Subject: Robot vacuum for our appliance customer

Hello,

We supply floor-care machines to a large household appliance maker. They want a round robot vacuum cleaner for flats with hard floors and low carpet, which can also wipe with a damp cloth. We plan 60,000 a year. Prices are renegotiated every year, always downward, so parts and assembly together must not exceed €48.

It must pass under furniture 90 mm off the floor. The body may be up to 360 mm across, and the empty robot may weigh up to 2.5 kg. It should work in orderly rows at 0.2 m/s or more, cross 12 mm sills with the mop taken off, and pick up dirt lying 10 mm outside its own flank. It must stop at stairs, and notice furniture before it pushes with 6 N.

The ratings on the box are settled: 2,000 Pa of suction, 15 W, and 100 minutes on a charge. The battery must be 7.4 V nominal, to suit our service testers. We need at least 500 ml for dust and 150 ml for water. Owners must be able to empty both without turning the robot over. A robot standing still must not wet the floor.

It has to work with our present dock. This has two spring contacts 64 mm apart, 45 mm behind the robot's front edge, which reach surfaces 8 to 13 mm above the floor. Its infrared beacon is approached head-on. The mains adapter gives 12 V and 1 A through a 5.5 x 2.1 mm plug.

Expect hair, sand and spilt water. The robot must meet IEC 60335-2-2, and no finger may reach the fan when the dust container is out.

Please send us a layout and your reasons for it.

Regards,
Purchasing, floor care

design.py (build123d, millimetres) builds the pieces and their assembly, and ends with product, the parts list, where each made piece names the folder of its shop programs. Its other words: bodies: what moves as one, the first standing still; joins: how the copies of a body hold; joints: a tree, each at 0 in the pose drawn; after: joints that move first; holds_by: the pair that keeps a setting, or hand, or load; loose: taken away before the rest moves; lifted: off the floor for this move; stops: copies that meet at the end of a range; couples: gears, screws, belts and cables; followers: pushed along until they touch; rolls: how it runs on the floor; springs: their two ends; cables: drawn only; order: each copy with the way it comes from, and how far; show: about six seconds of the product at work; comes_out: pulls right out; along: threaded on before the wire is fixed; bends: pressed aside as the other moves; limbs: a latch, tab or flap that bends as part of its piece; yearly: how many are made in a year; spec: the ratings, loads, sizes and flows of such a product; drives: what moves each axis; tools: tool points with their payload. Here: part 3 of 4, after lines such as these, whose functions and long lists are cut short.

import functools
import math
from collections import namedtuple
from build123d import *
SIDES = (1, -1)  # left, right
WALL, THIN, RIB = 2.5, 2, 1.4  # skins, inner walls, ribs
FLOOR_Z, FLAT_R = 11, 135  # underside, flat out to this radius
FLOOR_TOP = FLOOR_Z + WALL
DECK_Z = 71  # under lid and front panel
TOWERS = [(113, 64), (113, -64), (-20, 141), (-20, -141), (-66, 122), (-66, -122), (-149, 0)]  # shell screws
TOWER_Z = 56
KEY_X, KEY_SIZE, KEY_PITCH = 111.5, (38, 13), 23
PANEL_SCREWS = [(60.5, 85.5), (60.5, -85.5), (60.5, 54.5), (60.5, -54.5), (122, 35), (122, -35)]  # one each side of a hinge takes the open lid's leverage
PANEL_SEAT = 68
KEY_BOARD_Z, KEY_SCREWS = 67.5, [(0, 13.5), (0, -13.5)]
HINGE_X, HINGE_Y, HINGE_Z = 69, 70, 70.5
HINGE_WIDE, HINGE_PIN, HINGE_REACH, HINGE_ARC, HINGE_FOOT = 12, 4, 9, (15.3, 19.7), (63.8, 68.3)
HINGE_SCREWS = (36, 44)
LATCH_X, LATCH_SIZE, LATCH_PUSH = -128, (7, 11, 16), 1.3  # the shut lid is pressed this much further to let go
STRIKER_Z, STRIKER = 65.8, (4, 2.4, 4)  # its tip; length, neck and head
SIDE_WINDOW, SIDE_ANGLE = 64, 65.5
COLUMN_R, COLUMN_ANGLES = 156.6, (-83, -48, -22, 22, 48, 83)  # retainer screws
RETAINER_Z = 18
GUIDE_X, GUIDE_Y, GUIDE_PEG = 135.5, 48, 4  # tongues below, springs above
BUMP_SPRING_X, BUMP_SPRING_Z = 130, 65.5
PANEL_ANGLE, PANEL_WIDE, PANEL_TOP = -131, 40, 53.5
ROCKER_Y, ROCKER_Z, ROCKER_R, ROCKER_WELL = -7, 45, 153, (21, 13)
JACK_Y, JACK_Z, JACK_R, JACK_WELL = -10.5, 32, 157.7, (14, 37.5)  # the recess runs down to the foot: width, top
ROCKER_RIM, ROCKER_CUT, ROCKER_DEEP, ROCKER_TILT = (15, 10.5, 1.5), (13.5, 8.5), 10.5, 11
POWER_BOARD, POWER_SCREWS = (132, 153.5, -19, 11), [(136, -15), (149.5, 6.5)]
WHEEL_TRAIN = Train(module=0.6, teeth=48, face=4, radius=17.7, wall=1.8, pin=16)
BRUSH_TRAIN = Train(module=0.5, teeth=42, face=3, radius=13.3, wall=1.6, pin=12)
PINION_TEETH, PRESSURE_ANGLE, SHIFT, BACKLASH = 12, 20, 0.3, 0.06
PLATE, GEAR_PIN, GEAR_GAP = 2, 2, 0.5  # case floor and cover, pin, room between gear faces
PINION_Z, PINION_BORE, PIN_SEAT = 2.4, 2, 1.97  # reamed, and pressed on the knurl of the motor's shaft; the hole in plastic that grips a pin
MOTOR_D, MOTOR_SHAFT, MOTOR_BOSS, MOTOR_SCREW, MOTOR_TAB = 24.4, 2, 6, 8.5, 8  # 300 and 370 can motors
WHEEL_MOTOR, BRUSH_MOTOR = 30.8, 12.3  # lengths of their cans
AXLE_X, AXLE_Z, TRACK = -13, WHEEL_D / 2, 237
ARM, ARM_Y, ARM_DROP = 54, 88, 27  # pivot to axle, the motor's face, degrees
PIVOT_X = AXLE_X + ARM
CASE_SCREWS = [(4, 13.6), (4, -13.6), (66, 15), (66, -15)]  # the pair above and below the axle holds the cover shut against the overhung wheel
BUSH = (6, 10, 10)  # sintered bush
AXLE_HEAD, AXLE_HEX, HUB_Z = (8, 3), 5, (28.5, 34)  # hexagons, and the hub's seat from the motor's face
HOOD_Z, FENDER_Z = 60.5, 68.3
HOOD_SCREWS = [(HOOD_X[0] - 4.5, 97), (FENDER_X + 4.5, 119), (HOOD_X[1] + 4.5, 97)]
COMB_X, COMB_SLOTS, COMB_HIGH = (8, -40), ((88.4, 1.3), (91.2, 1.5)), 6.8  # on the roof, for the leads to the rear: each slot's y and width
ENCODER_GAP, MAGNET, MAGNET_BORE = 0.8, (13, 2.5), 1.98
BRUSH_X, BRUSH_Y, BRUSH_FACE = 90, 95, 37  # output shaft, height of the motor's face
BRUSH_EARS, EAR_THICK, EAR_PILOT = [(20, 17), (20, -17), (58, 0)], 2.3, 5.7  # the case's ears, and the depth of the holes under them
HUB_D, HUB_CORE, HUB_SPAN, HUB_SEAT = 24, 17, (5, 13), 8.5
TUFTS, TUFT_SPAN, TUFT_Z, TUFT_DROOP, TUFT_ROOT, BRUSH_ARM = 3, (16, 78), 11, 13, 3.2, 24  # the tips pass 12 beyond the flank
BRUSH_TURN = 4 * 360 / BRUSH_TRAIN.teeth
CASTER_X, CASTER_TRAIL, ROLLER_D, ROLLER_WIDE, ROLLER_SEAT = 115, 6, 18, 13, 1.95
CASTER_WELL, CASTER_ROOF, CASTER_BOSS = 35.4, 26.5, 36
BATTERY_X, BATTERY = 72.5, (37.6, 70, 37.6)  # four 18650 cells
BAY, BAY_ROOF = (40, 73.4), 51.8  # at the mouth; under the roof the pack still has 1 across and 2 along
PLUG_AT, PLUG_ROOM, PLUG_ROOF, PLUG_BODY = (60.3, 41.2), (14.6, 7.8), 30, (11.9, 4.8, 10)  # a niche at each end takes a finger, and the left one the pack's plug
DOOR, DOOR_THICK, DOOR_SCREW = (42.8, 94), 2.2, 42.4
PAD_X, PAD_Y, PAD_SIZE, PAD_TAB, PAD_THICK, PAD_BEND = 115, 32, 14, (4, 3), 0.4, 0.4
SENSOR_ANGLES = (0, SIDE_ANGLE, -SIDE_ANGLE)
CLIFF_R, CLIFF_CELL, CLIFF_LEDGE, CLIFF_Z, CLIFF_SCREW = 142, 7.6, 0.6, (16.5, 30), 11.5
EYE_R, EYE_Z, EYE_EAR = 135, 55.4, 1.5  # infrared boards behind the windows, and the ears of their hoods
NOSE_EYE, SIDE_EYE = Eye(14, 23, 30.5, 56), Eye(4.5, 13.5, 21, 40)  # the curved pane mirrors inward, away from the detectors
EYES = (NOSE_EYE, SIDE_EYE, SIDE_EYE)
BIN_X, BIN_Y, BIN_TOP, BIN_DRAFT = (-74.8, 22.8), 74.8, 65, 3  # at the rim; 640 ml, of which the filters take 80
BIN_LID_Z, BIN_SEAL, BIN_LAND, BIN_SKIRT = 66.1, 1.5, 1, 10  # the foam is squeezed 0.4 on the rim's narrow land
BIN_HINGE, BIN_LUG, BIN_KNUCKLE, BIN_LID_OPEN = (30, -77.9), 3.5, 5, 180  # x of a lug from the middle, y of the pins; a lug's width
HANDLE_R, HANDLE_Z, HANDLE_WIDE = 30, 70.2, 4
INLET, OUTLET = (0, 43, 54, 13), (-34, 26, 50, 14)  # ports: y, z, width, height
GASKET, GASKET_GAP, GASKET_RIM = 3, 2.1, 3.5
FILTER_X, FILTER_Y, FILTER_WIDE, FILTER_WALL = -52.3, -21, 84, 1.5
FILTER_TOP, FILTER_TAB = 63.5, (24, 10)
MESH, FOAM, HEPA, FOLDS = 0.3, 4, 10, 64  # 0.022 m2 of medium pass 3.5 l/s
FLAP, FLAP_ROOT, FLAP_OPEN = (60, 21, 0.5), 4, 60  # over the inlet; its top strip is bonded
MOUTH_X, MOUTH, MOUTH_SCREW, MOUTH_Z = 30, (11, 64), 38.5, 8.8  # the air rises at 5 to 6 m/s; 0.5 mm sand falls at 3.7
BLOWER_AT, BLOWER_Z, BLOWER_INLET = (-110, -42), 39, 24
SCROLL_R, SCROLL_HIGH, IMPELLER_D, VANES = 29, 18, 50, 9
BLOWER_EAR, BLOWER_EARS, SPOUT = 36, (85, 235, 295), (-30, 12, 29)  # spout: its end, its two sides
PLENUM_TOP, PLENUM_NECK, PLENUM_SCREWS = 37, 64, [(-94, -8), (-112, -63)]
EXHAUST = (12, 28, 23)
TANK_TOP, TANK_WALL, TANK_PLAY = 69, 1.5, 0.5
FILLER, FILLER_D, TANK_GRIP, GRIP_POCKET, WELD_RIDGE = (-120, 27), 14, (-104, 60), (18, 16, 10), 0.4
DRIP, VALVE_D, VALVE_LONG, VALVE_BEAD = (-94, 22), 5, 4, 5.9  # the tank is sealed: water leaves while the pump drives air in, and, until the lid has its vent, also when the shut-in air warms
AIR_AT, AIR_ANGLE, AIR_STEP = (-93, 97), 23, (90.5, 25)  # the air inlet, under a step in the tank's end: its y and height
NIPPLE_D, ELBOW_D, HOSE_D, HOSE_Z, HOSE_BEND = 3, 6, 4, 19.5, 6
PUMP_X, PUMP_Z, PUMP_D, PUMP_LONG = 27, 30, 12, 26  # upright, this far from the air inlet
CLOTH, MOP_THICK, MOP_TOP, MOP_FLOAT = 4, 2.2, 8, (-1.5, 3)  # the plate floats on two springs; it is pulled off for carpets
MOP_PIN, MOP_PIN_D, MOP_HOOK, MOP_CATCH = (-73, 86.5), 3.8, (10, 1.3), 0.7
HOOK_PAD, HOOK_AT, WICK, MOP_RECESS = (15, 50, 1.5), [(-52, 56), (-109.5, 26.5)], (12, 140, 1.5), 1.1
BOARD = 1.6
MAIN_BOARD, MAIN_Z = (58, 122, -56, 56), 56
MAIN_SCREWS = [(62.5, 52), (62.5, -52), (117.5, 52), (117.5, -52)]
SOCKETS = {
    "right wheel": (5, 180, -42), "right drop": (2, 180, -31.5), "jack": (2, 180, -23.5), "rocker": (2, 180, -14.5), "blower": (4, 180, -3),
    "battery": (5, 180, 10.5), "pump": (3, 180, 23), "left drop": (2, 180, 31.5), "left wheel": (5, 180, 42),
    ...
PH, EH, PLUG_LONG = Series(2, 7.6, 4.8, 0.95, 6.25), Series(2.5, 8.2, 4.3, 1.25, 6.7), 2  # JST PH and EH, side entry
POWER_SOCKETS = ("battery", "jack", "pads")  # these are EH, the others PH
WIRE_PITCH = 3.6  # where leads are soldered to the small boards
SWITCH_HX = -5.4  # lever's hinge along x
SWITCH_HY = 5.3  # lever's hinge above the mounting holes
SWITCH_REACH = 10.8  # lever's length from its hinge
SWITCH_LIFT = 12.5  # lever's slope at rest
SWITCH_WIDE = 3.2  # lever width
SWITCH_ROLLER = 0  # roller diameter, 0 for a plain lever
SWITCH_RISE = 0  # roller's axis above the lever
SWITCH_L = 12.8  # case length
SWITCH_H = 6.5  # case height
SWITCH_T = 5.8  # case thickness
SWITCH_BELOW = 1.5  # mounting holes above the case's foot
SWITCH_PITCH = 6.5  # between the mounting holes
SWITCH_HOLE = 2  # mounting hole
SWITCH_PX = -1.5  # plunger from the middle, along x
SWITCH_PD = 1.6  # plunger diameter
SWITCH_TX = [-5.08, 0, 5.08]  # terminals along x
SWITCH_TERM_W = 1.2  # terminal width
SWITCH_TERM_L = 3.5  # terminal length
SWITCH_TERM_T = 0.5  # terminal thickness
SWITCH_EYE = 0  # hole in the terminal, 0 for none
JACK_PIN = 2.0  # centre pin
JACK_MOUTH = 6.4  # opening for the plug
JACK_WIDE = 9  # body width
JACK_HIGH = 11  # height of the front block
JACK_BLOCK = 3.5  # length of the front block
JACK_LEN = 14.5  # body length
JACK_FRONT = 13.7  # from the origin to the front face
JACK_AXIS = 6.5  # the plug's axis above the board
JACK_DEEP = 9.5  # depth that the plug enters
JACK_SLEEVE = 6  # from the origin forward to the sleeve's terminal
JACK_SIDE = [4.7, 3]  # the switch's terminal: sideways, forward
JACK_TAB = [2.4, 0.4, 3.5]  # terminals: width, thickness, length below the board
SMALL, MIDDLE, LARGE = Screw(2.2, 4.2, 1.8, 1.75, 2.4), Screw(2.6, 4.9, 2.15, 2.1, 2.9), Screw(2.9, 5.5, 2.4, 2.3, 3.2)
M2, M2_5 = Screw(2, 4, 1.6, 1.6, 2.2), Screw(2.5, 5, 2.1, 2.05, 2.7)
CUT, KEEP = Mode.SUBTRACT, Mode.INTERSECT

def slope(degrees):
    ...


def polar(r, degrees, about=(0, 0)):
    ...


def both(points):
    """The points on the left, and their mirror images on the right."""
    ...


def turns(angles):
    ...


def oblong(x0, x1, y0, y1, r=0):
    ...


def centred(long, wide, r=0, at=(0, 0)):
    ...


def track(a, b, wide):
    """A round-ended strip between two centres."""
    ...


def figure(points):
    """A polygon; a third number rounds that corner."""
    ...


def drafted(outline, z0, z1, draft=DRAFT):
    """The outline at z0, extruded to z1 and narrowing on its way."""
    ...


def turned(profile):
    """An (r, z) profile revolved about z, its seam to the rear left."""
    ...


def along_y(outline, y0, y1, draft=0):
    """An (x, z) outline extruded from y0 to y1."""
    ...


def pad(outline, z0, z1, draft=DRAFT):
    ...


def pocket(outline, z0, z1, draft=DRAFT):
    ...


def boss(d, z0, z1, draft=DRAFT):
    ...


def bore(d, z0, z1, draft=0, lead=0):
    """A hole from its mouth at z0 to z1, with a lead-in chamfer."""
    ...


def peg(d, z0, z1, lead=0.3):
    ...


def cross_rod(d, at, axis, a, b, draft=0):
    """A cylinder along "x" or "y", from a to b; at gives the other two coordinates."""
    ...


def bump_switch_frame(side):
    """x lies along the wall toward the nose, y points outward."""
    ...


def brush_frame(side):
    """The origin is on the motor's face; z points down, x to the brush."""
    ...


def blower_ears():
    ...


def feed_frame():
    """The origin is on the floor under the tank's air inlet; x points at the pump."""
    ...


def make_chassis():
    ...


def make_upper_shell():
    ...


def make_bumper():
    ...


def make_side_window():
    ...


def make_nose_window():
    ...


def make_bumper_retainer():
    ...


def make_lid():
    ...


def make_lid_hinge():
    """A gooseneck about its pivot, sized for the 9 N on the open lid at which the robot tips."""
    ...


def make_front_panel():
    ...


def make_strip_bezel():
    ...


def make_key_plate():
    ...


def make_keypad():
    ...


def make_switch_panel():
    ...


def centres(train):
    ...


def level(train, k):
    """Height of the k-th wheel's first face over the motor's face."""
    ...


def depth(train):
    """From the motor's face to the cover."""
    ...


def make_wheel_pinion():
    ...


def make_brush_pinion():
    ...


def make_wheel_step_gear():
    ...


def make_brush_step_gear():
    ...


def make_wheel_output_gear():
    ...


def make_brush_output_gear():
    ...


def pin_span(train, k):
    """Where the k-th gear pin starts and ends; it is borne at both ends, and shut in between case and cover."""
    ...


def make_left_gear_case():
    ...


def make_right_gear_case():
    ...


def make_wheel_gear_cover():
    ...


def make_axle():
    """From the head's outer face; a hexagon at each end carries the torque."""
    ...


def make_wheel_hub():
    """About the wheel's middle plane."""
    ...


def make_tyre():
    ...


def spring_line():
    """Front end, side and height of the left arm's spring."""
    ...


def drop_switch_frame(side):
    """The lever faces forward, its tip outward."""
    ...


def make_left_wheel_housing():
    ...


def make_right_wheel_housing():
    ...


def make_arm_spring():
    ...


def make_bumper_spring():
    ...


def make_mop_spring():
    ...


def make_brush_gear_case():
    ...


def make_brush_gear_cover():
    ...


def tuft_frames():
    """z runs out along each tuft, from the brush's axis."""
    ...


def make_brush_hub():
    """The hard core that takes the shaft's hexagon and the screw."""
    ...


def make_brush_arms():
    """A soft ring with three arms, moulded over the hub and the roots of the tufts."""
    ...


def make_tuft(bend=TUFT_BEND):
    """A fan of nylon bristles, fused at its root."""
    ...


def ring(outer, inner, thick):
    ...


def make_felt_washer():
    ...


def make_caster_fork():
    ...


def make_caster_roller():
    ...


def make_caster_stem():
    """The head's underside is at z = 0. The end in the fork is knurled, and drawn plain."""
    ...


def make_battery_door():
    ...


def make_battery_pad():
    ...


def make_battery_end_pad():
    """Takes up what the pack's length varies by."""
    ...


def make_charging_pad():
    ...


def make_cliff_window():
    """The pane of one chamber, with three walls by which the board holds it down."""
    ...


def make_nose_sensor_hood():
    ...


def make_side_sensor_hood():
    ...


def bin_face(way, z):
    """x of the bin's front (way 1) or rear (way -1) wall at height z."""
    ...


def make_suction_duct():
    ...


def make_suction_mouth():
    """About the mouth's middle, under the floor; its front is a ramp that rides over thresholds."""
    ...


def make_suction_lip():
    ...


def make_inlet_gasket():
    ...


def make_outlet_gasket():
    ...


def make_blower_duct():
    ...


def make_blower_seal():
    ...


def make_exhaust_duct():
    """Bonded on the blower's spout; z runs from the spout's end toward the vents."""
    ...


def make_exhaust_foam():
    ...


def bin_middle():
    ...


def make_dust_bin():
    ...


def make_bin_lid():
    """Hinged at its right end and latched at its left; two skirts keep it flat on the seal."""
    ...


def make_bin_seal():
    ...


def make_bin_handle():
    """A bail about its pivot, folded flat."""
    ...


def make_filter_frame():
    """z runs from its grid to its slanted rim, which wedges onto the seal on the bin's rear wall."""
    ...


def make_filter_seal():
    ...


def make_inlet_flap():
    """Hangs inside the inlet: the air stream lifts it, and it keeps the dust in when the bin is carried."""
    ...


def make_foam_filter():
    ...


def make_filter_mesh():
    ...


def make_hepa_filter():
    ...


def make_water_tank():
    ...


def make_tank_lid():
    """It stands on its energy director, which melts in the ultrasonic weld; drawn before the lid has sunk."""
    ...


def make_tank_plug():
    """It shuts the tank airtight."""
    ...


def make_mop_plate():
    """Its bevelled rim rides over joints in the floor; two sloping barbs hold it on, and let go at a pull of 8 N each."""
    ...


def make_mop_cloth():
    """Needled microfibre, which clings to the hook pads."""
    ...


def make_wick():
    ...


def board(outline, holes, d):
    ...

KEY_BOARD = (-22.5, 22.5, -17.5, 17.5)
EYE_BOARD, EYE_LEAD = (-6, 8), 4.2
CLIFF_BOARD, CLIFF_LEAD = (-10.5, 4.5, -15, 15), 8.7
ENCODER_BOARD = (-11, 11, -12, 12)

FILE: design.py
def make_main_board():
    return board(oblong(*MAIN_BOARD, 3), MAIN_SCREWS, MIDDLE.clear)


def make_key_board():
    return board(oblong(*KEY_BOARD, 3), KEY_SCREWS, SMALL.clear)


def eye_board(eye):
    return (*EYE_BOARD, -eye.screw - 3.5, eye.screw + 3.5)


def infrared_board(eye):
    return board(oblong(*eye_board(eye), 2), both([(0, eye.screw)]), SMALL.clear)


def make_nose_infrared_board():
    return infrared_board(NOSE_EYE)


def make_side_infrared_board():
    return infrared_board(SIDE_EYE)


def make_cliff_board():
    return board(oblong(*CLIFF_BOARD, 2), both([(0, CLIFF_SCREW)]), SMALL.clear)


def make_power_board():
    with BuildPart() as pcb:
        add(board(oblong(*POWER_BOARD, 2), POWER_SCREWS, SMALL.clear))
        with Locations((JACK_R - JACK_FRONT, JACK_Y)):  # plated slots for the jack
            for x in (0, JACK_SLEEVE):
                pocket(track((x, -0.75), (x, 0.75), 1), 0, BOARD, 0)
            pocket(track((JACK_SIDE[1] - 0.75, JACK_SIDE[0]), (JACK_SIDE[1] + 0.75, JACK_SIDE[0]), 1), 0, BOARD, 0)
    return pcb.part


def make_encoder_board():
    with BuildPart() as pcb:
        add(board(oblong(*ENCODER_BOARD, 6), [(0, 0)], MOTOR_BOSS + 0.1))
        with Locations((MOTOR_TAB, 0), (-MOTOR_TAB, 0)):
            bore(1.6, 0, BOARD)  # the motor's terminals
    return pcb.part


# Bought parts

def can_motor(long, through):
    """Its face is z = 0, the can lies below."""
    with BuildPart() as motor:
        add(turned([(0, 1.2), (MOTOR_BOSS / 2, 1.2), (MOTOR_BOSS / 2, 0), (MOTOR_D / 2, 0, 0.9), (MOTOR_D / 2, 2.5 - long), (MOTOR_D / 2 - 0.5, 2.5 - long), (MOTOR_D / 2 - 0.5, -long), (MOTOR_BOSS / 2, -long), (MOTOR_BOSS / 2, -long - 1.2), (0, -long - 1.2)]))
        bore(MOTOR_SHAFT + 0.04, 1.2, -long - 1.2 if through else -2.2)
        with Locations((0, MOTOR_SCREW), (0, -MOTOR_SCREW)):
            bore(M2.d, 0, -3)
        with Locations((MOTOR_TAB, 0), (-MOTOR_TAB, 0)):
            pad(centred(0.4, 1.5), -long, -long - 2.5, 0)  # terminals
    return motor.part


def dowel(d, z0, z1):
    with BuildPart() as pin:
        add(turned([(0, z0), (d / 2 - 0.2, z0), (d / 2, z0 + 0.2), (d / 2, z1 - 0.2), (d / 2 - 0.2, z1), (0, z1)]))
    return pin.part


def motor_shaft(start):
    """The straight knurl under the pinion rises to 2.06; it is drawn as a plain band of its mean size."""
    with BuildPart() as shaft:
        add(dowel(MOTOR_SHAFT, start, 8))
        boss(MOTOR_SHAFT + 0.02, PINION_Z + 0.5, PINION_Z + 3.5, 0)
    return shaft.part


def make_bush():
    inner, outer, long = BUSH
    with BuildPart() as bush:
        add(ring(outer, inner, long))
        chamfer(bush.edges().filter_by(GeomType.CIRCLE), 0.3)
    return bush.part


@functools.cache
def screw(kind, long, sunk=False):
    """The face that bears on the work is z = 0."""
    r, head, metric = kind.d / 2, kind.head / 2, kind in (M2, M2_5)
    point = [(r, 0.25 - long), (r - 0.25, -long)] if metric else [(r, 0.8 * kind.d - long), (0.1 * kind.d, -long)]
    top = 0 if sunk else kind.high
    crown = [(head, 0), (r, r - head)] if sunk else [(0.63 * head, top), (head, 0.5 * top), (head, 0), (r, 0)]
    with BuildPart() as s:
        add(turned([(0, top), *crown, *point, (0, -long)]))
        with turns([0, 90]):
            add(along_y(figure([(-0.55 * head, top), (-0.2, top - 1.1), (0.2, top - 1.1), (0.55 * head, top)]), -0.3, 0.3), mode=CUT)
    return s.part


def make_switch_case():
    top = SWITCH_H - SWITCH_BELOW
    with BuildPart() as case:
        with Locations((0, top - SWITCH_H / 2, SWITCH_T / 2)):
            Box(SWITCH_L, SWITCH_H, SWITCH_T)
        chamfer(case.edges().filter_by(Axis.Z), 0.4)
        with Locations((-SWITCH_PITCH / 2, 0, SWITCH_T / 2), (SWITCH_PITCH / 2, 0, SWITCH_T / 2)):
            Cylinder(SWITCH_HOLE / 2, SWITCH_T, mode=Mode.SUBTRACT)
        with Locations((SWITCH_PX, top - 1.4, SWITCH_T / 2)):
            Box(SWITCH_PD + 0.9, 2.8, SWITCH_PD + 0.1, mode=Mode.SUBTRACT)  # the plunger's guide
        with Locations((SWITCH_HX, SWITCH_HY, SWITCH_T / 2)):
            Cylinder(0.65, SWITCH_WIDE + 0.2, mode=Mode.SUBTRACT)  # groove for the lever's hinge
        with BuildSketch(Plane.XY.offset(SWITCH_T - 1.2)):
            with Locations((0, top - SWITCH_H / 2)):
                Rectangle(SWITCH_L, SWITCH_H)
                Rectangle(SWITCH_L - 0.4, SWITCH_H - 0.4, mode=Mode.SUBTRACT)
        extrude(amount=0.15, mode=Mode.SUBTRACT)  # joint of case and cover
    return case.part

def make_switch_lever():
    under = (SWITCH_PX - SWITCH_HX) * math.tan(math.radians(SWITCH_LIFT)) + SWITCH_HY  # the lever's height over the plunger
    foot = SWITCH_H - SWITCH_BELOW - 1
    with BuildPart() as lever:
        with Locations(Location((SWITCH_HX, SWITCH_HY, SWITCH_T / 2), (0, 0, SWITCH_LIFT))):
            Cylinder(0.6, SWITCH_WIDE)  # rolled end, the hinge
            with Locations((SWITCH_REACH / 2, 0, 0)):
                Box(SWITCH_REACH, 0.3, SWITCH_WIDE)
            if SWITCH_ROLLER:
                with Locations((SWITCH_REACH, SWITCH_RISE / 2 + 0.3, SWITCH_WIDE / 2 - 0.15), (SWITCH_REACH, SWITCH_RISE / 2 + 0.3, 0.15 - SWITCH_WIDE / 2)):
                    Box(2, SWITCH_RISE + 0.9, 0.3)  # ears
                with Locations((SWITCH_REACH, SWITCH_RISE, 0)):
                    Cylinder(SWITCH_ROLLER / 2, SWITCH_WIDE - 0.6)
                    Cylinder(0.6, SWITCH_WIDE + 0.4)
        with Locations(Location((SWITCH_PX, (under - 0.1 + foot) / 2, SWITCH_T / 2), (90, 0, 0))):
            Cylinder(SWITCH_PD / 2, under - 0.1 - foot)  # the plunger, which follows the lever
    return lever.part


def make_switch_terminals():
    with BuildPart() as tabs:
        with Locations(*[(x, -SWITCH_BELOW - SWITCH_TERM_L / 2, SWITCH_T / 2) for x in SWITCH_TX]):
            Box(SWITCH_TERM_T, SWITCH_TERM_L, SWITCH_TERM_W)
        if SWITCH_EYE:
            with Locations(*[Location((x, -SWITCH_BELOW - SWITCH_TERM_L + 2.2, SWITCH_T / 2), (0, 90, 0)) for x in SWITCH_TX]):
                Cylinder(SWITCH_EYE / 2, 2, mode=Mode.SUBTRACT)
    return tabs.part


def make_rocker_housing():
    long, wide, rim = ROCKER_RIM
    end = ROCKER_CUT[0] / 2 - 0.2
    with BuildPart() as housing:
        pad(centred(long, wide, 1), 0, rim, 0)
        chamfer(housing.edges().group_by(Axis.Z)[-1], 0.5)
        pad(centred(ROCKER_CUT[0] - 0.3, ROCKER_CUT[1] - 0.3), 0, -ROCKER_DEEP, 0)
        with turns([0, 180]):
            add(along_y(figure([(end, -1.3), (end + 0.75, -2.4), (end, -6.8)]), -1.9, 1.9))  # snap wedges
        pocket(centred(ROCKER_CUT[0] - 2.3, ROCKER_CUT[1] - 1.7), rim, -4, 0)
        add(cross_rod(1.3, (0, rim / 2), "y", -3.85, 3.85), mode=CUT)
        with Locations((0, 0), (5, 0)):
            pad(centred(0.8, 2.8), -ROCKER_DEEP, -ROCKER_DEEP - 6, 0)  # tabs
    return housing.part


def make_rocker():
    r, top = ROCKER_CUT[0] / 2 - 1.3, ROCKER_RIM[2] / 2 + 0.3
    rise = top + r * slope(ROCKER_TILT)
    with BuildPart() as rocker:
        with Locations(Location((0, 0, ROCKER_RIM[2] / 2), (0, -ROCKER_TILT, 0))):
            add(along_y(figure([(0, top), (r, rise), (r, -2), (-r, -2), (-r, rise)]), -3.25, 3.25) & cross_rod(2 * r - 0.02, (0, 0), "y", -4, 4))
            add(cross_rod(1.2, (0, 0), "y", -3.8, 3.8))
    return rocker.part


def make_jack_body():
    back = JACK_LEN - JACK_FRONT
    with BuildPart() as body:
        with Locations((0, JACK_BLOCK / 2 - JACK_FRONT, JACK_HIGH / 2)):
            Box(JACK_WIDE, JACK_BLOCK, JACK_HIGH)
        with Locations((0, back, JACK_AXIS / 2)):
            Box(JACK_WIDE, JACK_LEN - 1, JACK_AXIS, align=(Align.CENTER, Align.MAX, Align.CENTER))
        with Locations(Location((0, back, JACK_AXIS), (90, 0, 0))):
            Cylinder(0.9 * (JACK_HIGH - JACK_AXIS), JACK_LEN - 1, align=(Align.CENTER, Align.CENTER, Align.MIN))  # round back
        with Locations(Location((0, -JACK_FRONT, JACK_AXIS), (90, 0, 0))):
            Cylinder(JACK_MOUTH / 2, JACK_DEEP, align=(Align.CENTER, Align.CENTER, Align.MAX), mode=Mode.SUBTRACT)
        side, ahead = JACK_SIDE
        with Locations((side, -ahead, 0)):
            Box(2 * JACK_TAB[1], JACK_TAB[0], 2 * JACK_TAB[2], mode=Mode.SUBTRACT)  # room for the switch's terminal
    return body.part


def make_jack_metal():
    wide, thick, long = JACK_TAB
    side, ahead = JACK_SIDE
    with BuildPart() as metal:
        with Locations(Location((0, JACK_DEEP - JACK_FRONT, JACK_AXIS), (90, 0, 0))):
            Cylinder(JACK_PIN / 2, JACK_DEEP - 1, align=(Align.CENTER, Align.CENTER, Align.MIN))
            fillet(metal.edges().group_by(Axis.Y)[0], 0.3 * JACK_PIN)
        with Locations((0, 0, -long / 2), (0, -JACK_SLEEVE, -long / 2)):
            Box(wide, thick, long)
        with Locations((side, -ahead, 0)):
            Box(thick, wide, 2 * long)
    return metal.part


@functools.cache
def socket(ways, kind=PH):
    """The mouth is at x = 0 and faces +x. Header and plug are one block, without pins."""
    long, high, half = kind.long, kind.high, ways * kind.pitch / 2
    with BuildPart() as header:
        pad(oblong(-long, 0, -half - kind.wall, half + kind.wall), 0, high, 0)
        pad(oblong(0, PLUG_LONG, -half - 0.4, half + 0.4), 0.4, high - 0.4, 0)
        pocket(oblong(-4, 0, 0.8 - half, half - 0.8), high, high - 0.5, 0)  # keyway
    return header.part


def make_battery():
    long, wide, high = BATTERY
    with BuildPart() as pack:
        add(along_y(oblong(-long / 2, long / 2, 0, high, 9.2), -wide / 2, wide / 2))
        chamfer([edge for end in (0, -1) for edge in pack.edges().group_by(Axis.Y)[end]], 0.8)
    return pack.part


def make_battery_socket():
    """z = 0 is the panel's top. The socket and the pack's plug are one block."""
    long, wide, deep = PLUG_BODY
    with BuildPart() as housing:
        pad(centred(long + 3, wide), 0, 1, 0)
        pad(centred(long, wide), 0, 2 - deep, 0)
        pad(centred(long - 1.1, wide - 0.8), 2 - deep, -deep, 0)
        with turns([0, 180]):
            add(along_y(figure([(long / 2 - 0.1, -THIN), (long / 2 + 0.6, -THIN - 0.1), (long / 2 - 0.1, -THIN - 4)]), -1.5, 1.5))  # snap wedges
    return housing.part


def make_blower_casing():
    end, y0, y1 = SPOUT
    with BuildPart() as casing:
        with Locations(*[Rot(0, 0, a) for a in BLOWER_EARS]):
            pad(track((SCROLL_R - 6, 0), (BLOWER_EAR, 0), 10), 0, 1.5, 0)
            with Locations((BLOWER_EAR, 0)):
                bore(6, 0, 1.5)
        add(turned([(0, 0), (SCROLL_R, 0), (SCROLL_R, SCROLL_HIGH, 2), (15, SCROLL_HIGH), (14.5, SCROLL_HIGH + 7, 1.5), (0, SCROLL_HIGH + 7)]))  # scroll, with the motor on top
        pad(oblong(end, 0, y0, y1), 0, SCROLL_HIGH, 0)
        bore(2 * SCROLL_R - 3, 1.5, SCROLL_HIGH - 2)
        pocket(oblong(end, 0, y0 + 1.5, y1 - 1.6), 1.5, SCROLL_HIGH - 2, 0)
        bore(BLOWER_INLET, 0, 1.5)
        bore(3.04, SCROLL_HIGH - 2, SCROLL_HIGH + 5)
    return casing.part


def make_impeller():
    r, foot, top = IMPELLER_D / 2, 2.3, 12
    with BuildPart() as impeller:
        add(turned([(BLOWER_INLET / 2, foot), (r, foot + 2), (r, foot + 3), (BLOWER_INLET / 2, foot + 1)]))
        add(turned([(0, 7), (3, 7), (7, top), (r, top), (r, top + 1.2), (1.5, top + 1.2), (1.5, SCROLL_HIGH + 4.9), (0, SCROLL_HIGH + 4.9)]))
        with PolarLocations(0, VANES):  # swept back
            vane = figure([polar(13, 0), polar(18.5, -22), polar(r - 0.3, -50), polar(r - 0.3, -46.5), polar(19, -18.5), polar(13.2, 4)])
            add(drafted(vane, foot, top + 0.5, 0) & turned([(BLOWER_INLET / 2, foot + 0.5), (r, foot + 2.5), (r, top + 1), (BLOWER_INLET / 2, top + 1)]))
    return impeller.part


def make_grommet():
    with BuildPart() as grommet:
        add(turned([(2, -3), (4.3, -3, 0.6), (4.3, -1.5), (3, -1.5), (3, 0), (4.3, 0), (4.3, 1.5, 0.6), (2, 1.5)]))
    return grommet.part


def make_latch():
    """The striker rests on the sprung plunger, between two jaws; plunger and jaws are drawn as a plain pocket."""
    long, wide, deep = LATCH_SIZE
    with BuildPart() as latch:
        pad(centred(long + 3, wide + 3, 1), 0, 1, 0)
        pad(centred(long, wide, 0.4), 0, -deep, 0)
        with turns([0, 180]):
            add(along_y(figure([(long / 2 - 0.1, -WALL), (long / 2 + 0.6, -WALL - 0.1), (long / 2 - 0.1, -WALL - 5)]), -2, 2))
        pocket(centred(STRIKER[0] + 1, STRIKER[2] + 2, 0.5), 1, STRIKER_Z - DECK_Z, 0)
    return latch.part


def make_valve():
    """z = 0 is the face of its flange that lies on the tank's wall. The slit in its beak is shut."""
    r = VALVE_D / 2 + 0.1
    with BuildPart() as valve:
        add(turned([(0, -1), (r + 1, -1), (r + 1, 0), (r, 0), (r, VALVE_LONG), (0, VALVE_LONG)]))
        add(along_y(figure([(-5, -1), (5, -1), (5, TANK_WALL + 0.3), (r, TANK_WALL + 0.3), (0.4, VALVE_LONG), (-0.4, VALVE_LONG), (-r, TANK_WALL + 0.3), (-5, TANK_WALL + 0.3)]), -5, 5), mode=KEEP)
        add(turned([(0, TANK_WALL), (VALVE_BEAD / 2, TANK_WALL), (VALVE_BEAD / 2, TANK_WALL + 0.2), (r - 0.5, TANK_WALL + 0.7), (0, TANK_WALL + 0.7)]))  # the bead snaps behind the wall
        add(turned([(0, -1), (NIPPLE_D / 2 + 0.3, -1), (NIPPLE_D / 2 - 0.1, -0.6), (NIPPLE_D / 2 - 0.1, TANK_WALL + 0.3), (0, VALVE_LONG - 0.6)]), mode=CUT)
    return valve.part


def make_air_elbow():
    with BuildPart() as elbow:
        boss(ELBOW_D, HOSE_Z - ELBOW_D / 2, HOSE_Z + ELBOW_D / 2, 0)
        peg(NIPPLE_D, HOSE_Z, AIR_STEP[1] + 1.2, 0.4)
        add(cross_rod(NIPPLE_D, (0, HOSE_Z), "x", 0, 10))
        bore(1.5, AIR_STEP[1] + 1.2, HOSE_Z - 1)
        add(cross_rod(1.4, (0, HOSE_Z), "x", 0, 10), mode=CUT)
    return elbow.part


def make_air_hose():
    with BuildPart() as hose:
        with BuildLine(Plane.XZ) as path:
            FilletPolyline((5, HOSE_Z), (PUMP_X, HOSE_Z), (PUMP_X, PUMP_Z - 0.3), radius=HOSE_BEND)
        with BuildSketch(Plane.YZ.offset(5)):
            with Locations((0, HOSE_Z)):
                Circle(HOSE_D / 2)
                Circle(NIPPLE_D / 2 - 0.1, mode=CUT)
        sweep(path=path.line)
    return hose.part


def make_air_pump():
    """The face of its head is z = 0, with the nipple below and the motor's terminals on top."""
    r = PUMP_D / 2
    with BuildPart() as pump:
        add(turned([(0, -4.3), (NIPPLE_D / 2, -4.3), (NIPPLE_D / 2, 0), (r, 0, 0.4), (r, 12), (r - 1, 12), (r - 1, PUMP_LONG), (0, PUMP_LONG)]))
        bore(1.5, -4.3, 0)
        with Locations((0, 1.4), (0, -1.4)):
            pad(centred(1.5, 0.4), PUMP_LONG, PUMP_LONG + 2, 0)
    return pump.part


def make_hook_pad():
    with BuildPart() as tape:
        pad(centred(*HOOK_PAD[:2], 3), 0, -HOOK_PAD[2], 0)
    return tape.part


# Places

UP, DOWN = (0, 0, 1), (0, 0, -1)
FLIP = Rot(180, 0, 0)
NAMES = {1: "left", -1: "right"}
TAG = {1: 1, -1: 2}  # the number of the copy on each side


def arm_frame(side):
    """The origin is on the motor's face; z points outward, x to the axle."""
    return Plane((PIVOT_X, side * ARM_Y, AXLE_Z), (-1, 0, 0), (0, side, 0)).location


def facing(origin, way, x_dir=(0, 1, 0)):
    return Plane(origin, x_dir, way).location


def point(frame, *local):
    return [round(v, 3) for v in (frame * Pos(*local)).position]


def heading(frame, *local):
    return [round(b - a, 4) for a, b in zip(frame.position, (frame * Pos(*local)).position)]


def gear_place(frame, train, k):
    return frame * Pos((k + 1) * centres(train), 0, level(train, k))


def encoder_frame(side):
    """The board's parts face away from the motor, its wire pads are on top."""
    return arm_frame(side) * Pos(0, 0, -WHEEL_MOTOR - ENCODER_GAP) * (Rot(0, 180, 0) if side > 0 else FLIP)


def socket_frame(name):
    _, way, along = SOCKETS[name]
    x0, x1, y0, y1 = MAIN_BOARD
    at = {0: (x1, along), 180: (x0, along), 90: (along, y1), -90: (along, y0)}[way]
    return Location((*at, MAIN_Z + BOARD), (0, 0, way))


def series(name):
    return EH if name in POWER_SOCKETS else PH


def sockets(ways, kind=PH):
    return [name for name, (n, _, _) in SOCKETS.items() if n == ways and series(name) == kind]


def port_frame(which, way):
    """On the duct's face; z points at the bin."""
    y, z = which[:2]
    return facing((bin_face(way, z) + way * GASKET_GAP, y, z), (-way, 0, slope(BIN_DRAFT)))


def inside_bin(way, y, z):
    """On the inside of the bin's front (way 1) or rear wall; z points into the bin."""
    return facing((bin_face(way, z) - way * THIN, y, z), (-way, 0, slope(BIN_DRAFT)), (0, -way, 0))


ARMS, BRUSH_DRIVES = [arm_frame(side) for side in SIDES], [brush_frame(side) for side in SIDES]
WHEELS = [Location((AXLE_X, side * TRACK / 2, AXLE_Z), arm_frame(side).orientation) for side in SIDES]
BRUSHES = [Location((BRUSH_X, side * BRUSH_Y, 0), (0, 0, side * (30 + BRUSH_TURN))) for side in SIDES]
SWITCHES = [frame(side) * Pos(0, 0, -SWITCH_T / 2) for frame in (drop_switch_frame, bump_switch_frame) for side in SIDES]
SENSORS = [Rot(0, 0, a) for a in SENSOR_ANGLES]
PANEL = Rot(0, 0, PANEL_ANGLE)
JACK = PANEL * Location((JACK_R - JACK_FRONT, JACK_Y, JACK_Z - JACK_AXIS), (0, 0, 90))
ROCKER = PANEL * facing((ROCKER_R, ROCKER_Y, ROCKER_Z), (1, 0, 0))
BLOWER = Pos(*BLOWER_AT, BLOWER_Z)
SPOUT_END = BLOWER * facing((SPOUT[0], (SPOUT[1] + SPOUT[2]) / 2, SCROLL_HIGH / 2), (-1, 0, 0))
FILTERS = facing((FILTER_X, FILTER_Y, (FILTER_TOP + FLOOR_TOP + THIN) / 2), (-1, 0, 0), (0, -1, 0))
FLAP_PLACE = inside_bin(1, 0, INLET[1] + FLAP_ROOT / 2)
HANDLE = Pos(bin_middle(), 0, HANDLE_Z)
PUMP = feed_frame() * Location((PUMP_X, 0, PUMP_Z), (0, 0, -AIR_ANGLE))
ROLLER = Pos(CASTER_X - CASTER_TRAIL, 0, ROLLER_D / 2) * Rot(90, 0, 0)
MAGNET_Z = -WHEEL_MOTOR - ENCODER_GAP - BOARD - 1.8 - MAGNET[1]

if __name__ == "__main__":
    wheel_motor, wheel_shaft, brush_motor, brush_shaft = can_motor(WHEEL_MOTOR, True), motor_shaft(MAGNET_Z), can_motor(BRUSH_MOTOR, False), motor_shaft(-2.1)
    wheel_pinion, wheel_step, wheel_output, wheel_cover = make_wheel_pinion(), make_wheel_step_gear(), make_wheel_output_gear(), make_wheel_gear_cover()
    brush_pinion, brush_step, brush_output, brush_case, brush_cover = make_brush_pinion(), make_brush_step_gear(), make_brush_output_gear(), make_brush_gear_case(), make_brush_gear_cover()
    wheel_pin, brush_pin, handle_pin = dowel(GEAR_PIN, 0, WHEEL_TRAIN.pin), dowel(GEAR_PIN, 0, BRUSH_TRAIN.pin), dowel(GEAR_PIN, 0, 8)
    axle, bush, wheel_hub, tyre, encoder, magnet = make_axle(), make_bush(), make_wheel_hub(), make_tyre(), make_encoder_board(), ring(MAGNET[0], MAGNET_BORE, MAGNET[1])
    brush_hub, brush_arms, tuft, felt, hinge, side_window = make_brush_hub(), make_brush_arms(), make_tuft(), make_felt_washer(), make_lid_hinge(), make_side_window()
    arm_spring, bumper_spring, switch_case, switch_lever, switch_terminals = make_arm_spring(), make_bumper_spring(), make_switch_case(), make_switch_lever(), make_switch_terminals()
    cliff_window, cliff_board, side_board, charging, hook_pad = make_cliff_window(), make_cliff_board(), make_side_infrared_board(), make_charging_pad(), make_hook_pad()
    grommet, sleeve, washer, valve, mop_spring, side_hood = make_grommet(), ring(4, 2.8, 4.5), ring(7, 3.2, 0.5), make_valve(), make_mop_spring(), make_side_sensor_hood()
    end_pad, (spring_x, spring_y, spring_z) = make_battery_end_pad(), spring_line()
    assembly = Compound(children=[
        Pos() * make_chassis(),  # Chassis-1
        Pos() * make_upper_shell(),  # Upper shell-1
        *[Pos(*at, TOWER_Z - 2) * FLIP * screw(LARGE, 9.5) for at in TOWERS],  # Shell screw
        Pos() * make_bumper(),  # Bumper-1
        Pos() * make_nose_window(),  # Nose window-1
        *[at * side_window for at in SENSORS[1:]],  # Side window
        Pos() * make_bumper_retainer(),  # Bumper retainer-1
        *[Pos(*polar(COLUMN_R, a), RETAINER_Z + THIN) * FLIP * screw(SMALL, 9.5) for a in COLUMN_ANGLES],  # Retainer screw
        *[facing((BUMP_SPRING_X, side * GUIDE_Y, BUMP_SPRING_Z), (1, 0, 0)) * bumper_spring for side in SIDES],  # Bumper spring
        Pos() * make_lid(),  # Lid-1
        *[Pos(HINGE_X, side * HINGE_Y, HINGE_Z) * hinge for side in SIDES],  # Lid hinge
        *[Pos(*at, HINGE_FOOT[0]) * FLIP * screw(SMALL, 9.5) for at in both([(x, HINGE_Y) for x in HINGE_SCREWS])],  # Hinge screw
        Pos(LATCH_X, 0, DECK_Z) * make_latch(),  # Lid latch-1
        Pos() * make_front_panel(),  # Front panel-1
        *[Pos(*at, PANEL_SEAT - THIN) * FLIP * screw(SMALL, 6.5) for at in PANEL_SCREWS],  # Panel screw
        Pos() * make_strip_bezel(),  # Strip bezel-1
        Pos() * make_key_plate(),  # Key plate-1
        Pos(KEY_X, 0) * make_keypad(),  # Keypad-1
        Pos(KEY_X, 0, KEY_BOARD_Z - BOARD) * make_key_board(),  # Key board-1
        *[Pos(KEY_X + x, y, KEY_BOARD_Z - BOARD) * FLIP * screw(SMALL, 6.5) for x, y in KEY_SCREWS],  # Key board screw
        PANEL * make_switch_panel(),  # Switch panel-1
        ROCKER * make_rocker_housing(),  # Rocker switch-1
        ROCKER * make_rocker(),  # Rocker-1
        JACK * make_jack_body(),  # Charging jack-1
        JACK * make_jack_metal(),  # Jack contacts-1
        PANEL * Pos(0, 0, JACK_Z - JACK_AXIS - BOARD) * make_power_board(),  # Power board-1
        *[PANEL * Pos(*at, JACK_Z - JACK_AXIS) * screw(SMALL, 6.5) for at in POWER_SCREWS],  # Power board screw
        ARMS[0] * make_left_gear_case(),  # Left gear case-1
        ARMS[1] * make_right_gear_case(),  # Right gear case-1
        *[arm * wheel_cover for arm in ARMS],  # Wheel gear cover
        *[arm * Pos(*at, depth(WHEEL_TRAIN) + PLATE) * screw(SMALL, 6.5) for arm in ARMS for at in CASE_SCREWS],  # Case screw
        *[arm * wheel_motor for arm in ARMS],  # Wheel motor
        *[arm * wheel_shaft for arm in ARMS],  # Wheel motor shaft
        *[arm * Pos(0, way * MOTOR_SCREW, PLATE) * screw(M2, 4) for arm in ARMS for way in SIDES],  # Wheel motor screw
        *[encoder_frame(side) * encoder for side in SIDES],  # Encoder board
        *[arm * Pos(0, 0, MAGNET_Z) * magnet for arm in ARMS],  # Encoder magnet
        *[arm * Pos(0, 0, PINION_Z) * wheel_pinion for arm in ARMS],  # Wheel pinion
        *[arm * Pos((k + 1) * centres(WHEEL_TRAIN), 0, pin_span(WHEEL_TRAIN, k)[0]) * wheel_pin for arm in ARMS for k in range(2)],  # Wheel gear pin
        *[gear_place(arm, WHEEL_TRAIN, k) * wheel_step for arm in ARMS for k in range(2)],  # Wheel step gear
        *[gear_place(arm, WHEEL_TRAIN, 2) * wheel_output for arm in ARMS],  # Wheel output gear
        *[gear_place(arm, WHEEL_TRAIN, 2) * axle for arm in ARMS],  # Axle
        *[arm * Pos(ARM, 0, depth(WHEEL_TRAIN)) * bush for arm in ARMS],  # Axle bush
        *[at * wheel_hub for at in WHEELS],  # Wheel hub
        *[at * tyre for at in WHEELS],  # Tyre
        *[arm * Pos(ARM, 0, HUB_Z[1] + 2) * screw(M2_5, 6) for arm in ARMS],  # Wheel screw
        Pos() * make_left_wheel_housing(),  # Left wheel housing-1
        Pos() * make_right_wheel_housing(),  # Right wheel housing-1
        *[Pos(*at, AXLE_Z + PLATE) * screw(MIDDLE, 8) for at in both(HOOD_SCREWS)],  # Housing screw
        *[facing((spring_x, side * spring_y, spring_z), (-1, 0, 0)) * arm_spring for side in SIDES],  # Arm spring
        *[at * switch_case for at in SWITCHES],  # Microswitch
        *[at * switch_lever for at in SWITCHES],  # Switch lever
        *[at * switch_terminals for at in SWITCHES],  # Switch terminals
        *[drive * brush_case for drive in BRUSH_DRIVES],  # Brush gear case
        *[drive * brush_cover for drive in BRUSH_DRIVES],  # Brush gear cover
        *[drive * Pos(*at, depth(BRUSH_TRAIN) - EAR_THICK) * FLIP * screw(MIDDLE, 9.5) for drive in BRUSH_DRIVES for at in BRUSH_EARS],  # Brush drive screw
        *[drive * brush_motor for drive in BRUSH_DRIVES],  # Brush motor
        *[drive * brush_shaft for drive in BRUSH_DRIVES],  # Brush motor shaft
        *[drive * Pos(0, way * MOTOR_SCREW, PLATE) * screw(M2, 4) for drive in BRUSH_DRIVES for way in SIDES],  # Brush motor screw
        *[drive * Pos(0, 0, PINION_Z) * brush_pinion for drive in BRUSH_DRIVES],  # Brush pinion
        *[drive * Pos((k + 1) * centres(BRUSH_TRAIN), 0, pin_span(BRUSH_TRAIN, k)[0]) * brush_pin for drive in BRUSH_DRIVES for k in range(2)],  # Brush gear pin
        *[gear_place(drive, BRUSH_TRAIN, k) * brush_step for drive in BRUSH_DRIVES for k in range(2)],  # Brush step gear
        *[gear_place(brush_frame(side), BRUSH_TRAIN, 2) * Rot(0, 0, -side * BRUSH_TURN) * brush_output for side in SIDES],  # Brush output gear
        *[at * Pos(0, 0, HUB_SPAN[1]) * felt for at in BRUSHES],  # Felt washer
        *[at * brush_hub for at in BRUSHES],  # Brush hub
        *[at * brush_arms for at in BRUSHES],  # Brush arms
        *[at * frame * tuft for at in BRUSHES for frame in tuft_frames()],  # Bristle tuft
        *[at * Pos(0, 0, HUB_SEAT - 1.5) * FLIP * screw(SMALL, 6.5) for at in BRUSHES],  # Brush screw
        Pos(CASTER_X, 0) * make_caster_fork(),  # Caster fork-1
        ROLLER * make_caster_roller(),  # Caster roller-1
        ROLLER * Pos(0, 0, -10) * dowel(GEAR_PIN, 0, 20),  # Roller pin-1
        Pos(CASTER_X, 0, CASTER_BOSS + 0.2) * make_caster_stem(),  # Caster stem-1
        Pos(BATTERY_X, 0, FLOOR_TOP) * make_battery(),  # Battery-1
        *[facing((BATTERY_X, side * BATTERY[1] / 2, PLUG_ROOF + 10), (0, side, 0), (1, 0, 0)) * end_pad for side in SIDES],  # Battery end pad
        Pos(*PLUG_AT, PLUG_ROOF + THIN) * make_battery_socket(),  # Battery socket-1
        Pos(BATTERY_X, 0, BAY_ROOF - 1) * make_battery_pad(),  # Battery pad-1
        Pos(BATTERY_X, 0, FLOOR_TOP - DOOR_THICK) * make_battery_door(),  # Battery door-1
        *[Pos(*at, FLOOR_TOP - DOOR_THICK) * FLIP * screw(MIDDLE, 10, True) for at in both([(BATTERY_X, DOOR_SCREW)])],  # Door screw
        *[Pos(*at, FLOOR_Z) * charging for at in both([(PAD_X, PAD_Y)])],  # Charging pad
        *[at * Pos(CLIFF_R, 0) * Rot(0, 0, turn) * cliff_window for at in SENSORS for turn in (0, 180)],  # Cliff window
        *[at * Pos(CLIFF_R, 0, CLIFF_Z[1] + BOARD) * FLIP * cliff_board for at in SENSORS],  # Cliff board
        *[at * Pos(CLIFF_R, way * CLIFF_SCREW, CLIFF_Z[1] + BOARD) * screw(SMALL, 6.5) for at in SENSORS for way in SIDES],  # Cliff screw
        Pos(EYE_R, 0, EYE_Z) * FLIP * make_nose_infrared_board(),  # Nose infrared board-1
        *[at * Pos(EYE_R, 0, EYE_Z) * FLIP * side_board for at in SENSORS[1:]],  # Side infrared board
        Pos(EYE_R, 0, EYE_Z - BOARD) * make_nose_sensor_hood(),  # Nose sensor hood-1
        *[at * Pos(EYE_R, 0, EYE_Z - BOARD) * side_hood for at in SENSORS[1:]],  # Side sensor hood
        *[at * Pos(EYE_R, way * eye.screw, EYE_Z) * screw(SMALL, 9.5) for at, eye in zip(SENSORS, EYES) for way in SIDES],  # Infrared board screw
        Pos(0, 0, MAIN_Z) * make_main_board(),  # Main board-1
        *[Pos(*at, MAIN_Z + BOARD) * screw(MIDDLE, 8) for at in MAIN_SCREWS],  # Main board screw
        *[socket_frame(name) * socket(2) for name in sockets(2)],  # Socket 2 way
        *[socket_frame(name) * socket(3) for name in sockets(3)],  # Socket 3 way
        *[socket_frame(name) * socket(4) for name in sockets(4)],  # Socket 4 way
        *[socket_frame(name) * socket(5) for name in sockets(5)],  # Socket 5 way
        *[socket_frame(name) * socket(6) for name in sockets(6)],  # Socket 6 way
        *[socket_frame(name) * socket(7) for name in sockets(7)],  # Socket 7 way
        *[socket_frame(name) * socket(2, EH) for name in sockets(2, EH)],  # Power socket 2 way
        *[socket_frame(name) * socket(5, EH) for name in sockets(5, EH)],  # Power socket 5 way
        Pos() * make_suction_duct(),  # Suction duct-1
        Pos(MOUTH_X, 0) * make_suction_mouth(),  # Suction mouth-1
        Pos(MOUTH_X, 0) * make_suction_lip(),  # Suction lip-1
        *[Pos(*at, MOUTH_Z) * FLIP * screw(MIDDLE, 12, True) for at in both([(MOUTH_X, MOUTH_SCREW)])],  # Mouth screw
        port_frame(INLET, 1) * make_inlet_gasket(),  # Inlet gasket-1
        port_frame(OUTLET, -1) * make_outlet_gasket(),  # Outlet gasket-1
        Pos() * make_blower_duct(),  # Blower duct-1
        *[Pos(*at, FLOOR_Z) * FLIP * screw(MIDDLE, 10, True) for at in PLENUM_SCREWS],  # Duct screw
        Pos(*BLOWER_AT, PLENUM_TOP) * make_blower_seal(),  # Blower seal-1
        BLOWER * make_blower_casing(),  # Blower-1
        BLOWER * make_impeller(),  # Impeller-1
        *[Pos(*at, BLOWER_Z + 1.5) * grommet for at in blower_ears()],  # Grommet
        *[Pos(*at, BLOWER_Z - 1.5) * sleeve for at in blower_ears()],  # Grommet sleeve
        *[Pos(*at, BLOWER_Z + 3) * washer for at in blower_ears()],  # Blower washer
        *[Pos(*at, BLOWER_Z + 3.5) * screw(MIDDLE, 12) for at in blower_ears()],  # Blower screw
        SPOUT_END * make_exhaust_duct(),  # Exhaust duct-1
        SPOUT_END * Pos(0, 0, EXHAUST[0] - 9) * make_exhaust_foam(),  # Exhaust foam-1
        Pos() * make_dust_bin(),  # Dust bin-1
        Pos(bin_middle(), 0) * make_bin_lid(),  # Bin lid-1
        *[facing((bin_middle() + way * (BIN_HINGE[0] + BIN_LUG / 2), BIN_HINGE[1], BIN_TOP), (-way, 0, 0)) * handle_pin for way in SIDES],  # Bin lid pin

        Pos(0, 0, BIN_LID_Z - BIN_SEAL) * make_bin_seal(),  # Bin seal-1
        HANDLE * make_bin_handle(),  # Bin handle-1
        *[HANDLE * facing((way * (HANDLE_R - HANDLE_WIDE - 0.3), 0, 0), (way, 0, 0)) * handle_pin for way in SIDES],  # Handle pin
        FLAP_PLACE * make_inlet_flap(),  # Inlet flap-1
        inside_bin(-1, FILTER_Y, FILTERS.position.Z) * make_filter_seal(),  # Filter seal-1
        FILTERS * make_filter_frame(),  # Filter frame-1
        FILTERS * Pos(0, 0, FILTER_WALL) * make_filter_mesh(),  # Filter mesh-1
        FILTERS * Pos(0, 0, FILTER_WALL + MESH) * make_foam_filter(),  # Foam filter-1
        FILTERS * Pos(0, 0, FILTER_WALL + MESH + FOAM) * make_hepa_filter(),  # HEPA filter-1
        Pos() * make_water_tank(),  # Water tank-1
        Pos() * make_tank_lid(),  # Tank lid-1
        Pos(*FILLER, TANK_TOP + WELD_RIDGE + TANK_WALL) * make_tank_plug(),  # Tank plug-1
        *[at * valve for at in (Pos(*DRIP, FLOOR_TOP + TANK_WALL) * FLIP, Pos(*AIR_AT, AIR_STEP[1]))],  # Tank valve
        feed_frame() * make_air_elbow(),  # Air elbow-1
        feed_frame() * make_air_hose(),  # Air hose-1
        PUMP * make_air_pump(),  # Air pump-1
        Pos() * make_mop_plate(),  # Mop plate-1
        *[Pos(*at, CLOTH + MOP_THICK) * mop_spring for at in both([MOP_PIN])],  # Mop spring
        Pos(DRIP[0], 0, CLOTH + MOP_RECESS - WICK[2]) * make_wick(),  # Wick-1
        *[Pos(*at, CLOTH + MOP_RECESS) * hook_pad for at in both(HOOK_AT)],  # Hook pad
        Pos() * make_mop_cloth(),  # Mop cloth-1
    ])


# The product

WHITE, BLACK = "#f1f1f6 plastic", "#17181a plastic"


def made(name, material, finish, **more):
    return name, {"folder": name.lower().replace(" ", "_"), "material": material, "finish": finish, **more}


def unit(name, what, material, finish, grams, **more):
    return name, {"bought": what, "material": material, "finish": finish, "grams": grams, **more}


def standard(what, *names, **more):
    return [(name, {"bought": what, **more}) for name in names]


def sunk_screws(long, *names):
    return standard(f"countersunk thread-forming screw {MIDDLE.d} x {long}, cross recess", *names, material="steel", finish="zinc steel", grams=0.04 * long,
                    threads=[{"male": True, "d": MIDDLE.d, "pitch": -1.17, "from": [0, 0, -1.2], "to": [0, 0, -long]}])


def copies(name, first, last=None):
    return [f"{name}-{k}" for k in (range(first, last + 1) if last else range(1, first + 1))]


def share(name, each, side):
    """The copies of a piece that belong to one side."""
    return copies(name, (TAG[side] - 1) * each + 1, TAG[side] * each)


def one(name, side):
    return f"{name}-{TAG[side]}"


def handed(name, side):
    return f"{NAMES[side].capitalize()} {name}-1"


def microswitch(k):
    return [f"Microswitch-{k}", f"Switch lever-{k}", f"Switch terminals-{k}"]


def hinge_joint(name, on, at, axis, **more):
    return {"name": name, "type": "hinge", "on": on, "moves": name, "at": list(at), "axis": list(axis), **more}


def put(names, way, travel=40, **more):
    return {"put": [names] if isinstance(names, str) else names, "from": list(way), "travel": travel, **more}


def moulded_over(copy):
    return {"put": [copy], "in_place": "poured"}  # injected round its inserts in the mould


def group(name, first, *steps):
    return {"group": name, "steps": [{"put": [first] if isinstance(first, str) else first}, *steps]}


def fitted(name, first, steps, way, travel, **more):
    """A group built aside, and then put in."""
    return [group(name, first, *steps), put("@" + name, way, travel, **more)]


def gearbox_steps(kind, frame, side):
    """Motor, pinion, pins and step gears, into a case."""
    out, back = heading(frame, 0, 0, 1), heading(frame, 0, 0, -1)
    return [put([one(f"{kind} motor", side), one(f"{kind} motor shaft", side)], back), put(share(f"{kind} motor screw", 2, side), out), put(one(f"{kind} pinion", side), out),
            put(share(f"{kind} gear pin", 2, side), out), *[put(gear, out) for gear in share(f"{kind} step gear", 2, side)]]


def wheel_module_steps(side):
    name, out, back = NAMES[side], (0, side, 0), (0, -side, 0)
    output = fitted(f"{name} axle", one("Wheel output gear", side), [put(one("Axle", side), back)], back, 40)
    cover = fitted(f"{name} cover", one("Wheel gear cover", side), [put(one("Axle bush", side), back), *output], out, 40)
    wheel = fitted(f"{name} tyre", one("Wheel hub", side), [moulded_over(one("Tyre", side))], out, 40)
    arm = [*gearbox_steps("Wheel", arm_frame(side), side), *cover, put(share("Case screw", len(CASE_SCREWS), side), out), put(one("Encoder board", side), back), put(one("Encoder magnet", side), back), *wheel, put(one("Wheel screw", side), out),
           put(one("Arm spring", side), (-1, 0, 0))]
    return [*fitted(f"{name} swing arm", handed("gear case", side), arm, UP, 70),
            put(handed("wheel housing", side), UP, 60), put(share("Housing screw", 3, side), UP, 50),  # then the spring is drawn back through its window
            put(microswitch(TAG[side]), UP)]


def brush_steps(side):
    name, tufts = NAMES[side], share("Bristle tuft", TUFTS, side)
    drive = [*gearbox_steps("Brush", brush_frame(side), side), put(one("Brush output gear", side), DOWN), put(one("Brush gear cover", side), DOWN)]
    return [*fitted(f"{name} brush drive", one("Brush gear case", side), drive, UP, 60), put(share("Brush drive screw", 3, side), UP, 50), put(one("Felt washer", side), DOWN),
            *fitted(f"{name} side brush", [one("Brush hub", side), *tufts], [moulded_over(one("Brush arms", side))], DOWN, 30), put(one("Brush screw", side), DOWN)]


def train_bodies(kind, side):
    name = f"{NAMES[side]} {kind.lower()}"
    rotor = [one(f"{kind} motor shaft", side), one(f"{kind} pinion", side)] + [one("Encoder magnet", side)] * (kind == "Wheel")
    return {f"{name} rotor": rotor, **{f"{name} gear {k + 1}": [gear] for k, gear in enumerate(share(f"{kind} step gear", 2, side))}}


def train_joints(kind, train, frame, side, on, axis):
    name = f"{NAMES[side]} {kind.lower()}"
    return [hinge_joint(joint, on, point(frame, k * centres(train), 0, level(train, 1)), axis) for k, joint in enumerate((f"{name} rotor", f"{name} gear 1", f"{name} gear 2", name))]


def train_couples(kind, train, side):
    name = f"{NAMES[side]} {kind.lower()}"
    shafts = [f"{name} rotor", f"{name} gear 1", f"{name} gear 2", name]
    gears = [one(f"{kind} pinion", side), *share(f"{kind} step gear", 2, side), one(f"{kind} output gear", side)]
    return [{"follows": shafts[k], "drive": shafts[k + 1], "ratio": -train.teeth / PINION_TEETH, "between": gears[k:k + 2]} for k in (2, 1, 0)]


def cable(d, colour, corners, end_on="frame"):
    """A lead through its corners, each rounded to a little over three diameters."""
    corners = [Vector(c) for c in corners]
    ways = [(b - a).normalized() for a, b in zip(corners, corners[1:])]
    through = [(corners[0], ways[0])]
    for corner, before, after in zip(corners[1:], ways, ways[1:]):
        lead = 3.1 * d * slope(before.get_angle(after) / 2)
        through += [(corner - before * lead, before), (corner + after * lead, after)]
    through.append((corners[-1], ways[-1]))
    bodies = ["frame"] * (len(through) - 1) + [end_on]
    return {"d": d, "finish": f"{colour} plastic", "through": [[body, [round(v, 2) for v in at], [round(v, 3) for v in way]] for body, (at, way) in zip(bodies, through)]}


def from_socket(name, straight, across=0):
    """The plug's end, and a corner straight ahead of it."""
    return [point(socket_frame(name), PLUG_LONG + run, across, series(name).high / 2) for run in (0, straight)]


def side_cables(side):
    name, sensor = NAMES[side], Rot(0, 0, side * SIDE_ANGLE)
    at = lambda x, y, z: (x, side * y, z)
    encoder_y, tabs = ARM_Y - WHEEL_MOTOR - ENCODER_GAP - BOARD / 2, [point(brush_frame(side), way * MOTOR_TAB, 0, -BRUSH_MOTOR - 2) for way in SIDES]
    drop = {k: point(drop_switch_frame(side), x, -SWITCH_BELOW - SWITCH_TERM_L, 0) for k, x in zip(SIDES, SWITCH_TX)}
    bump = {k: point(bump_switch_frame(side), x, -SWITCH_BELOW - 2.5, 0) for k, x in zip(SIDES, SWITCH_TX)}
    return [
        *[cable(1.4, colour, [*from_socket(f"{name} wheel", 12 - 2 * k, -2 * side * k), at(PIVOT_X + 2 * k, encoder_y, 63), at(PIVOT_X + 2 * k, encoder_y, AXLE_Z + ENCODER_BOARD[3])], f"{name} arm")
          for k, colour in ((1, "red"), (0, "black"), (-1, "orange"))],
        *[cable(1.2, "green", [*from_socket(f"{name} drop", 24.8 - 0.7 * k, -side * k), at(31.2 + 0.7 * k, 66, 60), at(29.5 + 0.7 * k, 79, 67.8), at(27 + 2 * k, 88, 67.8), *[(drop[k][0] + 1, drop[k][1], z) for z in (67.8, drop[k][2] + SWITCH_TERM_W / 2)]]) for k in SIDES],
        *[cable(1.2, "yellow", [*from_socket(f"{name} bump", 8 - k, side * k), at(132 - k, 41 + k, 47 + k), at(122, 74, 47 + k), (*bump[k][:2], 47 + k), (*bump[k][:2], bump[k][2] + SWITCH_TERM_W / 2)]) for k in SIDES],
        *[cable(1.4, "grey", [*from_socket(f"{name} cliff", 14, -2 * side * k), at(78 + 2 * k, 92, 44), at(66 + 2 * k, 110, 41), *[point(sensor, CLIFF_R - CLIFF_LEAD, -side * k * WIRE_PITCH, z) for z in (41, CLIFF_Z[1] + BOARD)]]) for k in SIDES],
        *[cable(1.5, "purple", [*from_socket(f"{name} eye", 27, -2 * side * k), *[point(sensor, EYE_R - EYE_LEAD, -side * k * WIRE_PITCH, z) for z in (64, EYE_Z)]]) for k in SIDES],
        cable(1.2, "red", [*from_socket(f"{name} brush", 16, side * PH.pitch), at(BRUSH_X, 74, tabs[0][2]), at(BRUSH_X, abs(tabs[0][1]) + 0.2, tabs[0][2])]),
        cable(1.2, "black", [*from_socket(f"{name} brush", 12, -side * PH.pitch), at(99, 70, tabs[1][2]), at(99, abs(tabs[1][1]), tabs[1][2]), at(BRUSH_X + 0.75, abs(tabs[1][1]), tabs[1][2])]),
    ]


def over_housing(side, x, z, slot, lift):
    """Up from behind the main board onto a wheel housing's roof, and rearward through one slot of its combs."""
    y, top = side * COMB_SLOTS[slot][0], HOOD_Z + lift
    return [(x, side * 72, z), (x - 2, side * (80 + 3 * slot), top), (COMB_X[0] + 14, y, top), (COMB_X[1] - 12, y, top)]


def rear_cable(d, colour, name, across, x, z, slot, lift, *rest):
    """From a socket on the main board's rear edge to a part behind the wheels."""
    start = from_socket(name, MAIN_BOARD[0] - PLUG_LONG - x, across)
    side = math.copysign(1, start[0][1])
    return cable(d, colour, [*start, (x, side * 38, z), *over_housing(side, x, z, slot, lift), *rest])


def battery_cables(k, colour):
    """From the main board to the socket in the bay, and from its plug to the pack, whose lead is long enough to lay it beside the robot; drawn short."""
    x, y, z, top = PLUG_AT[0] + k * PH.pitch, PLUG_AT[1], 48 + 2 * k, PLUG_ROOF + THIN
    start = from_socket("battery", 8.5 + 1.7 * k, k * EH.pitch)
    return [cable(1.4, colour, [*start, (start[1][0], y, z), (x, y, z), (x, y, top + 1)]),
            cable(1.4, colour, [(x, y, top - PLUG_BODY[2]), (x, y, FLOOR_TOP + 4), (x, BATTERY[1] / 2, FLOOR_TOP + 4)])]


PAIR = ((1, "red"), (-1, "black"))
TAB_X, TAB_Z = PAD_X + PAD_SIZE / 2 - 1.5, FLOOR_TOP + PAD_THICK  # where the pads' wires are soldered
MOTOR_THREADS = [{"male": False, "d": 2, "pitch": 0.4, "from": [0, way * MOTOR_SCREW, 0], "to": [0, way * MOTOR_SCREW, -3]} for way in SIDES]
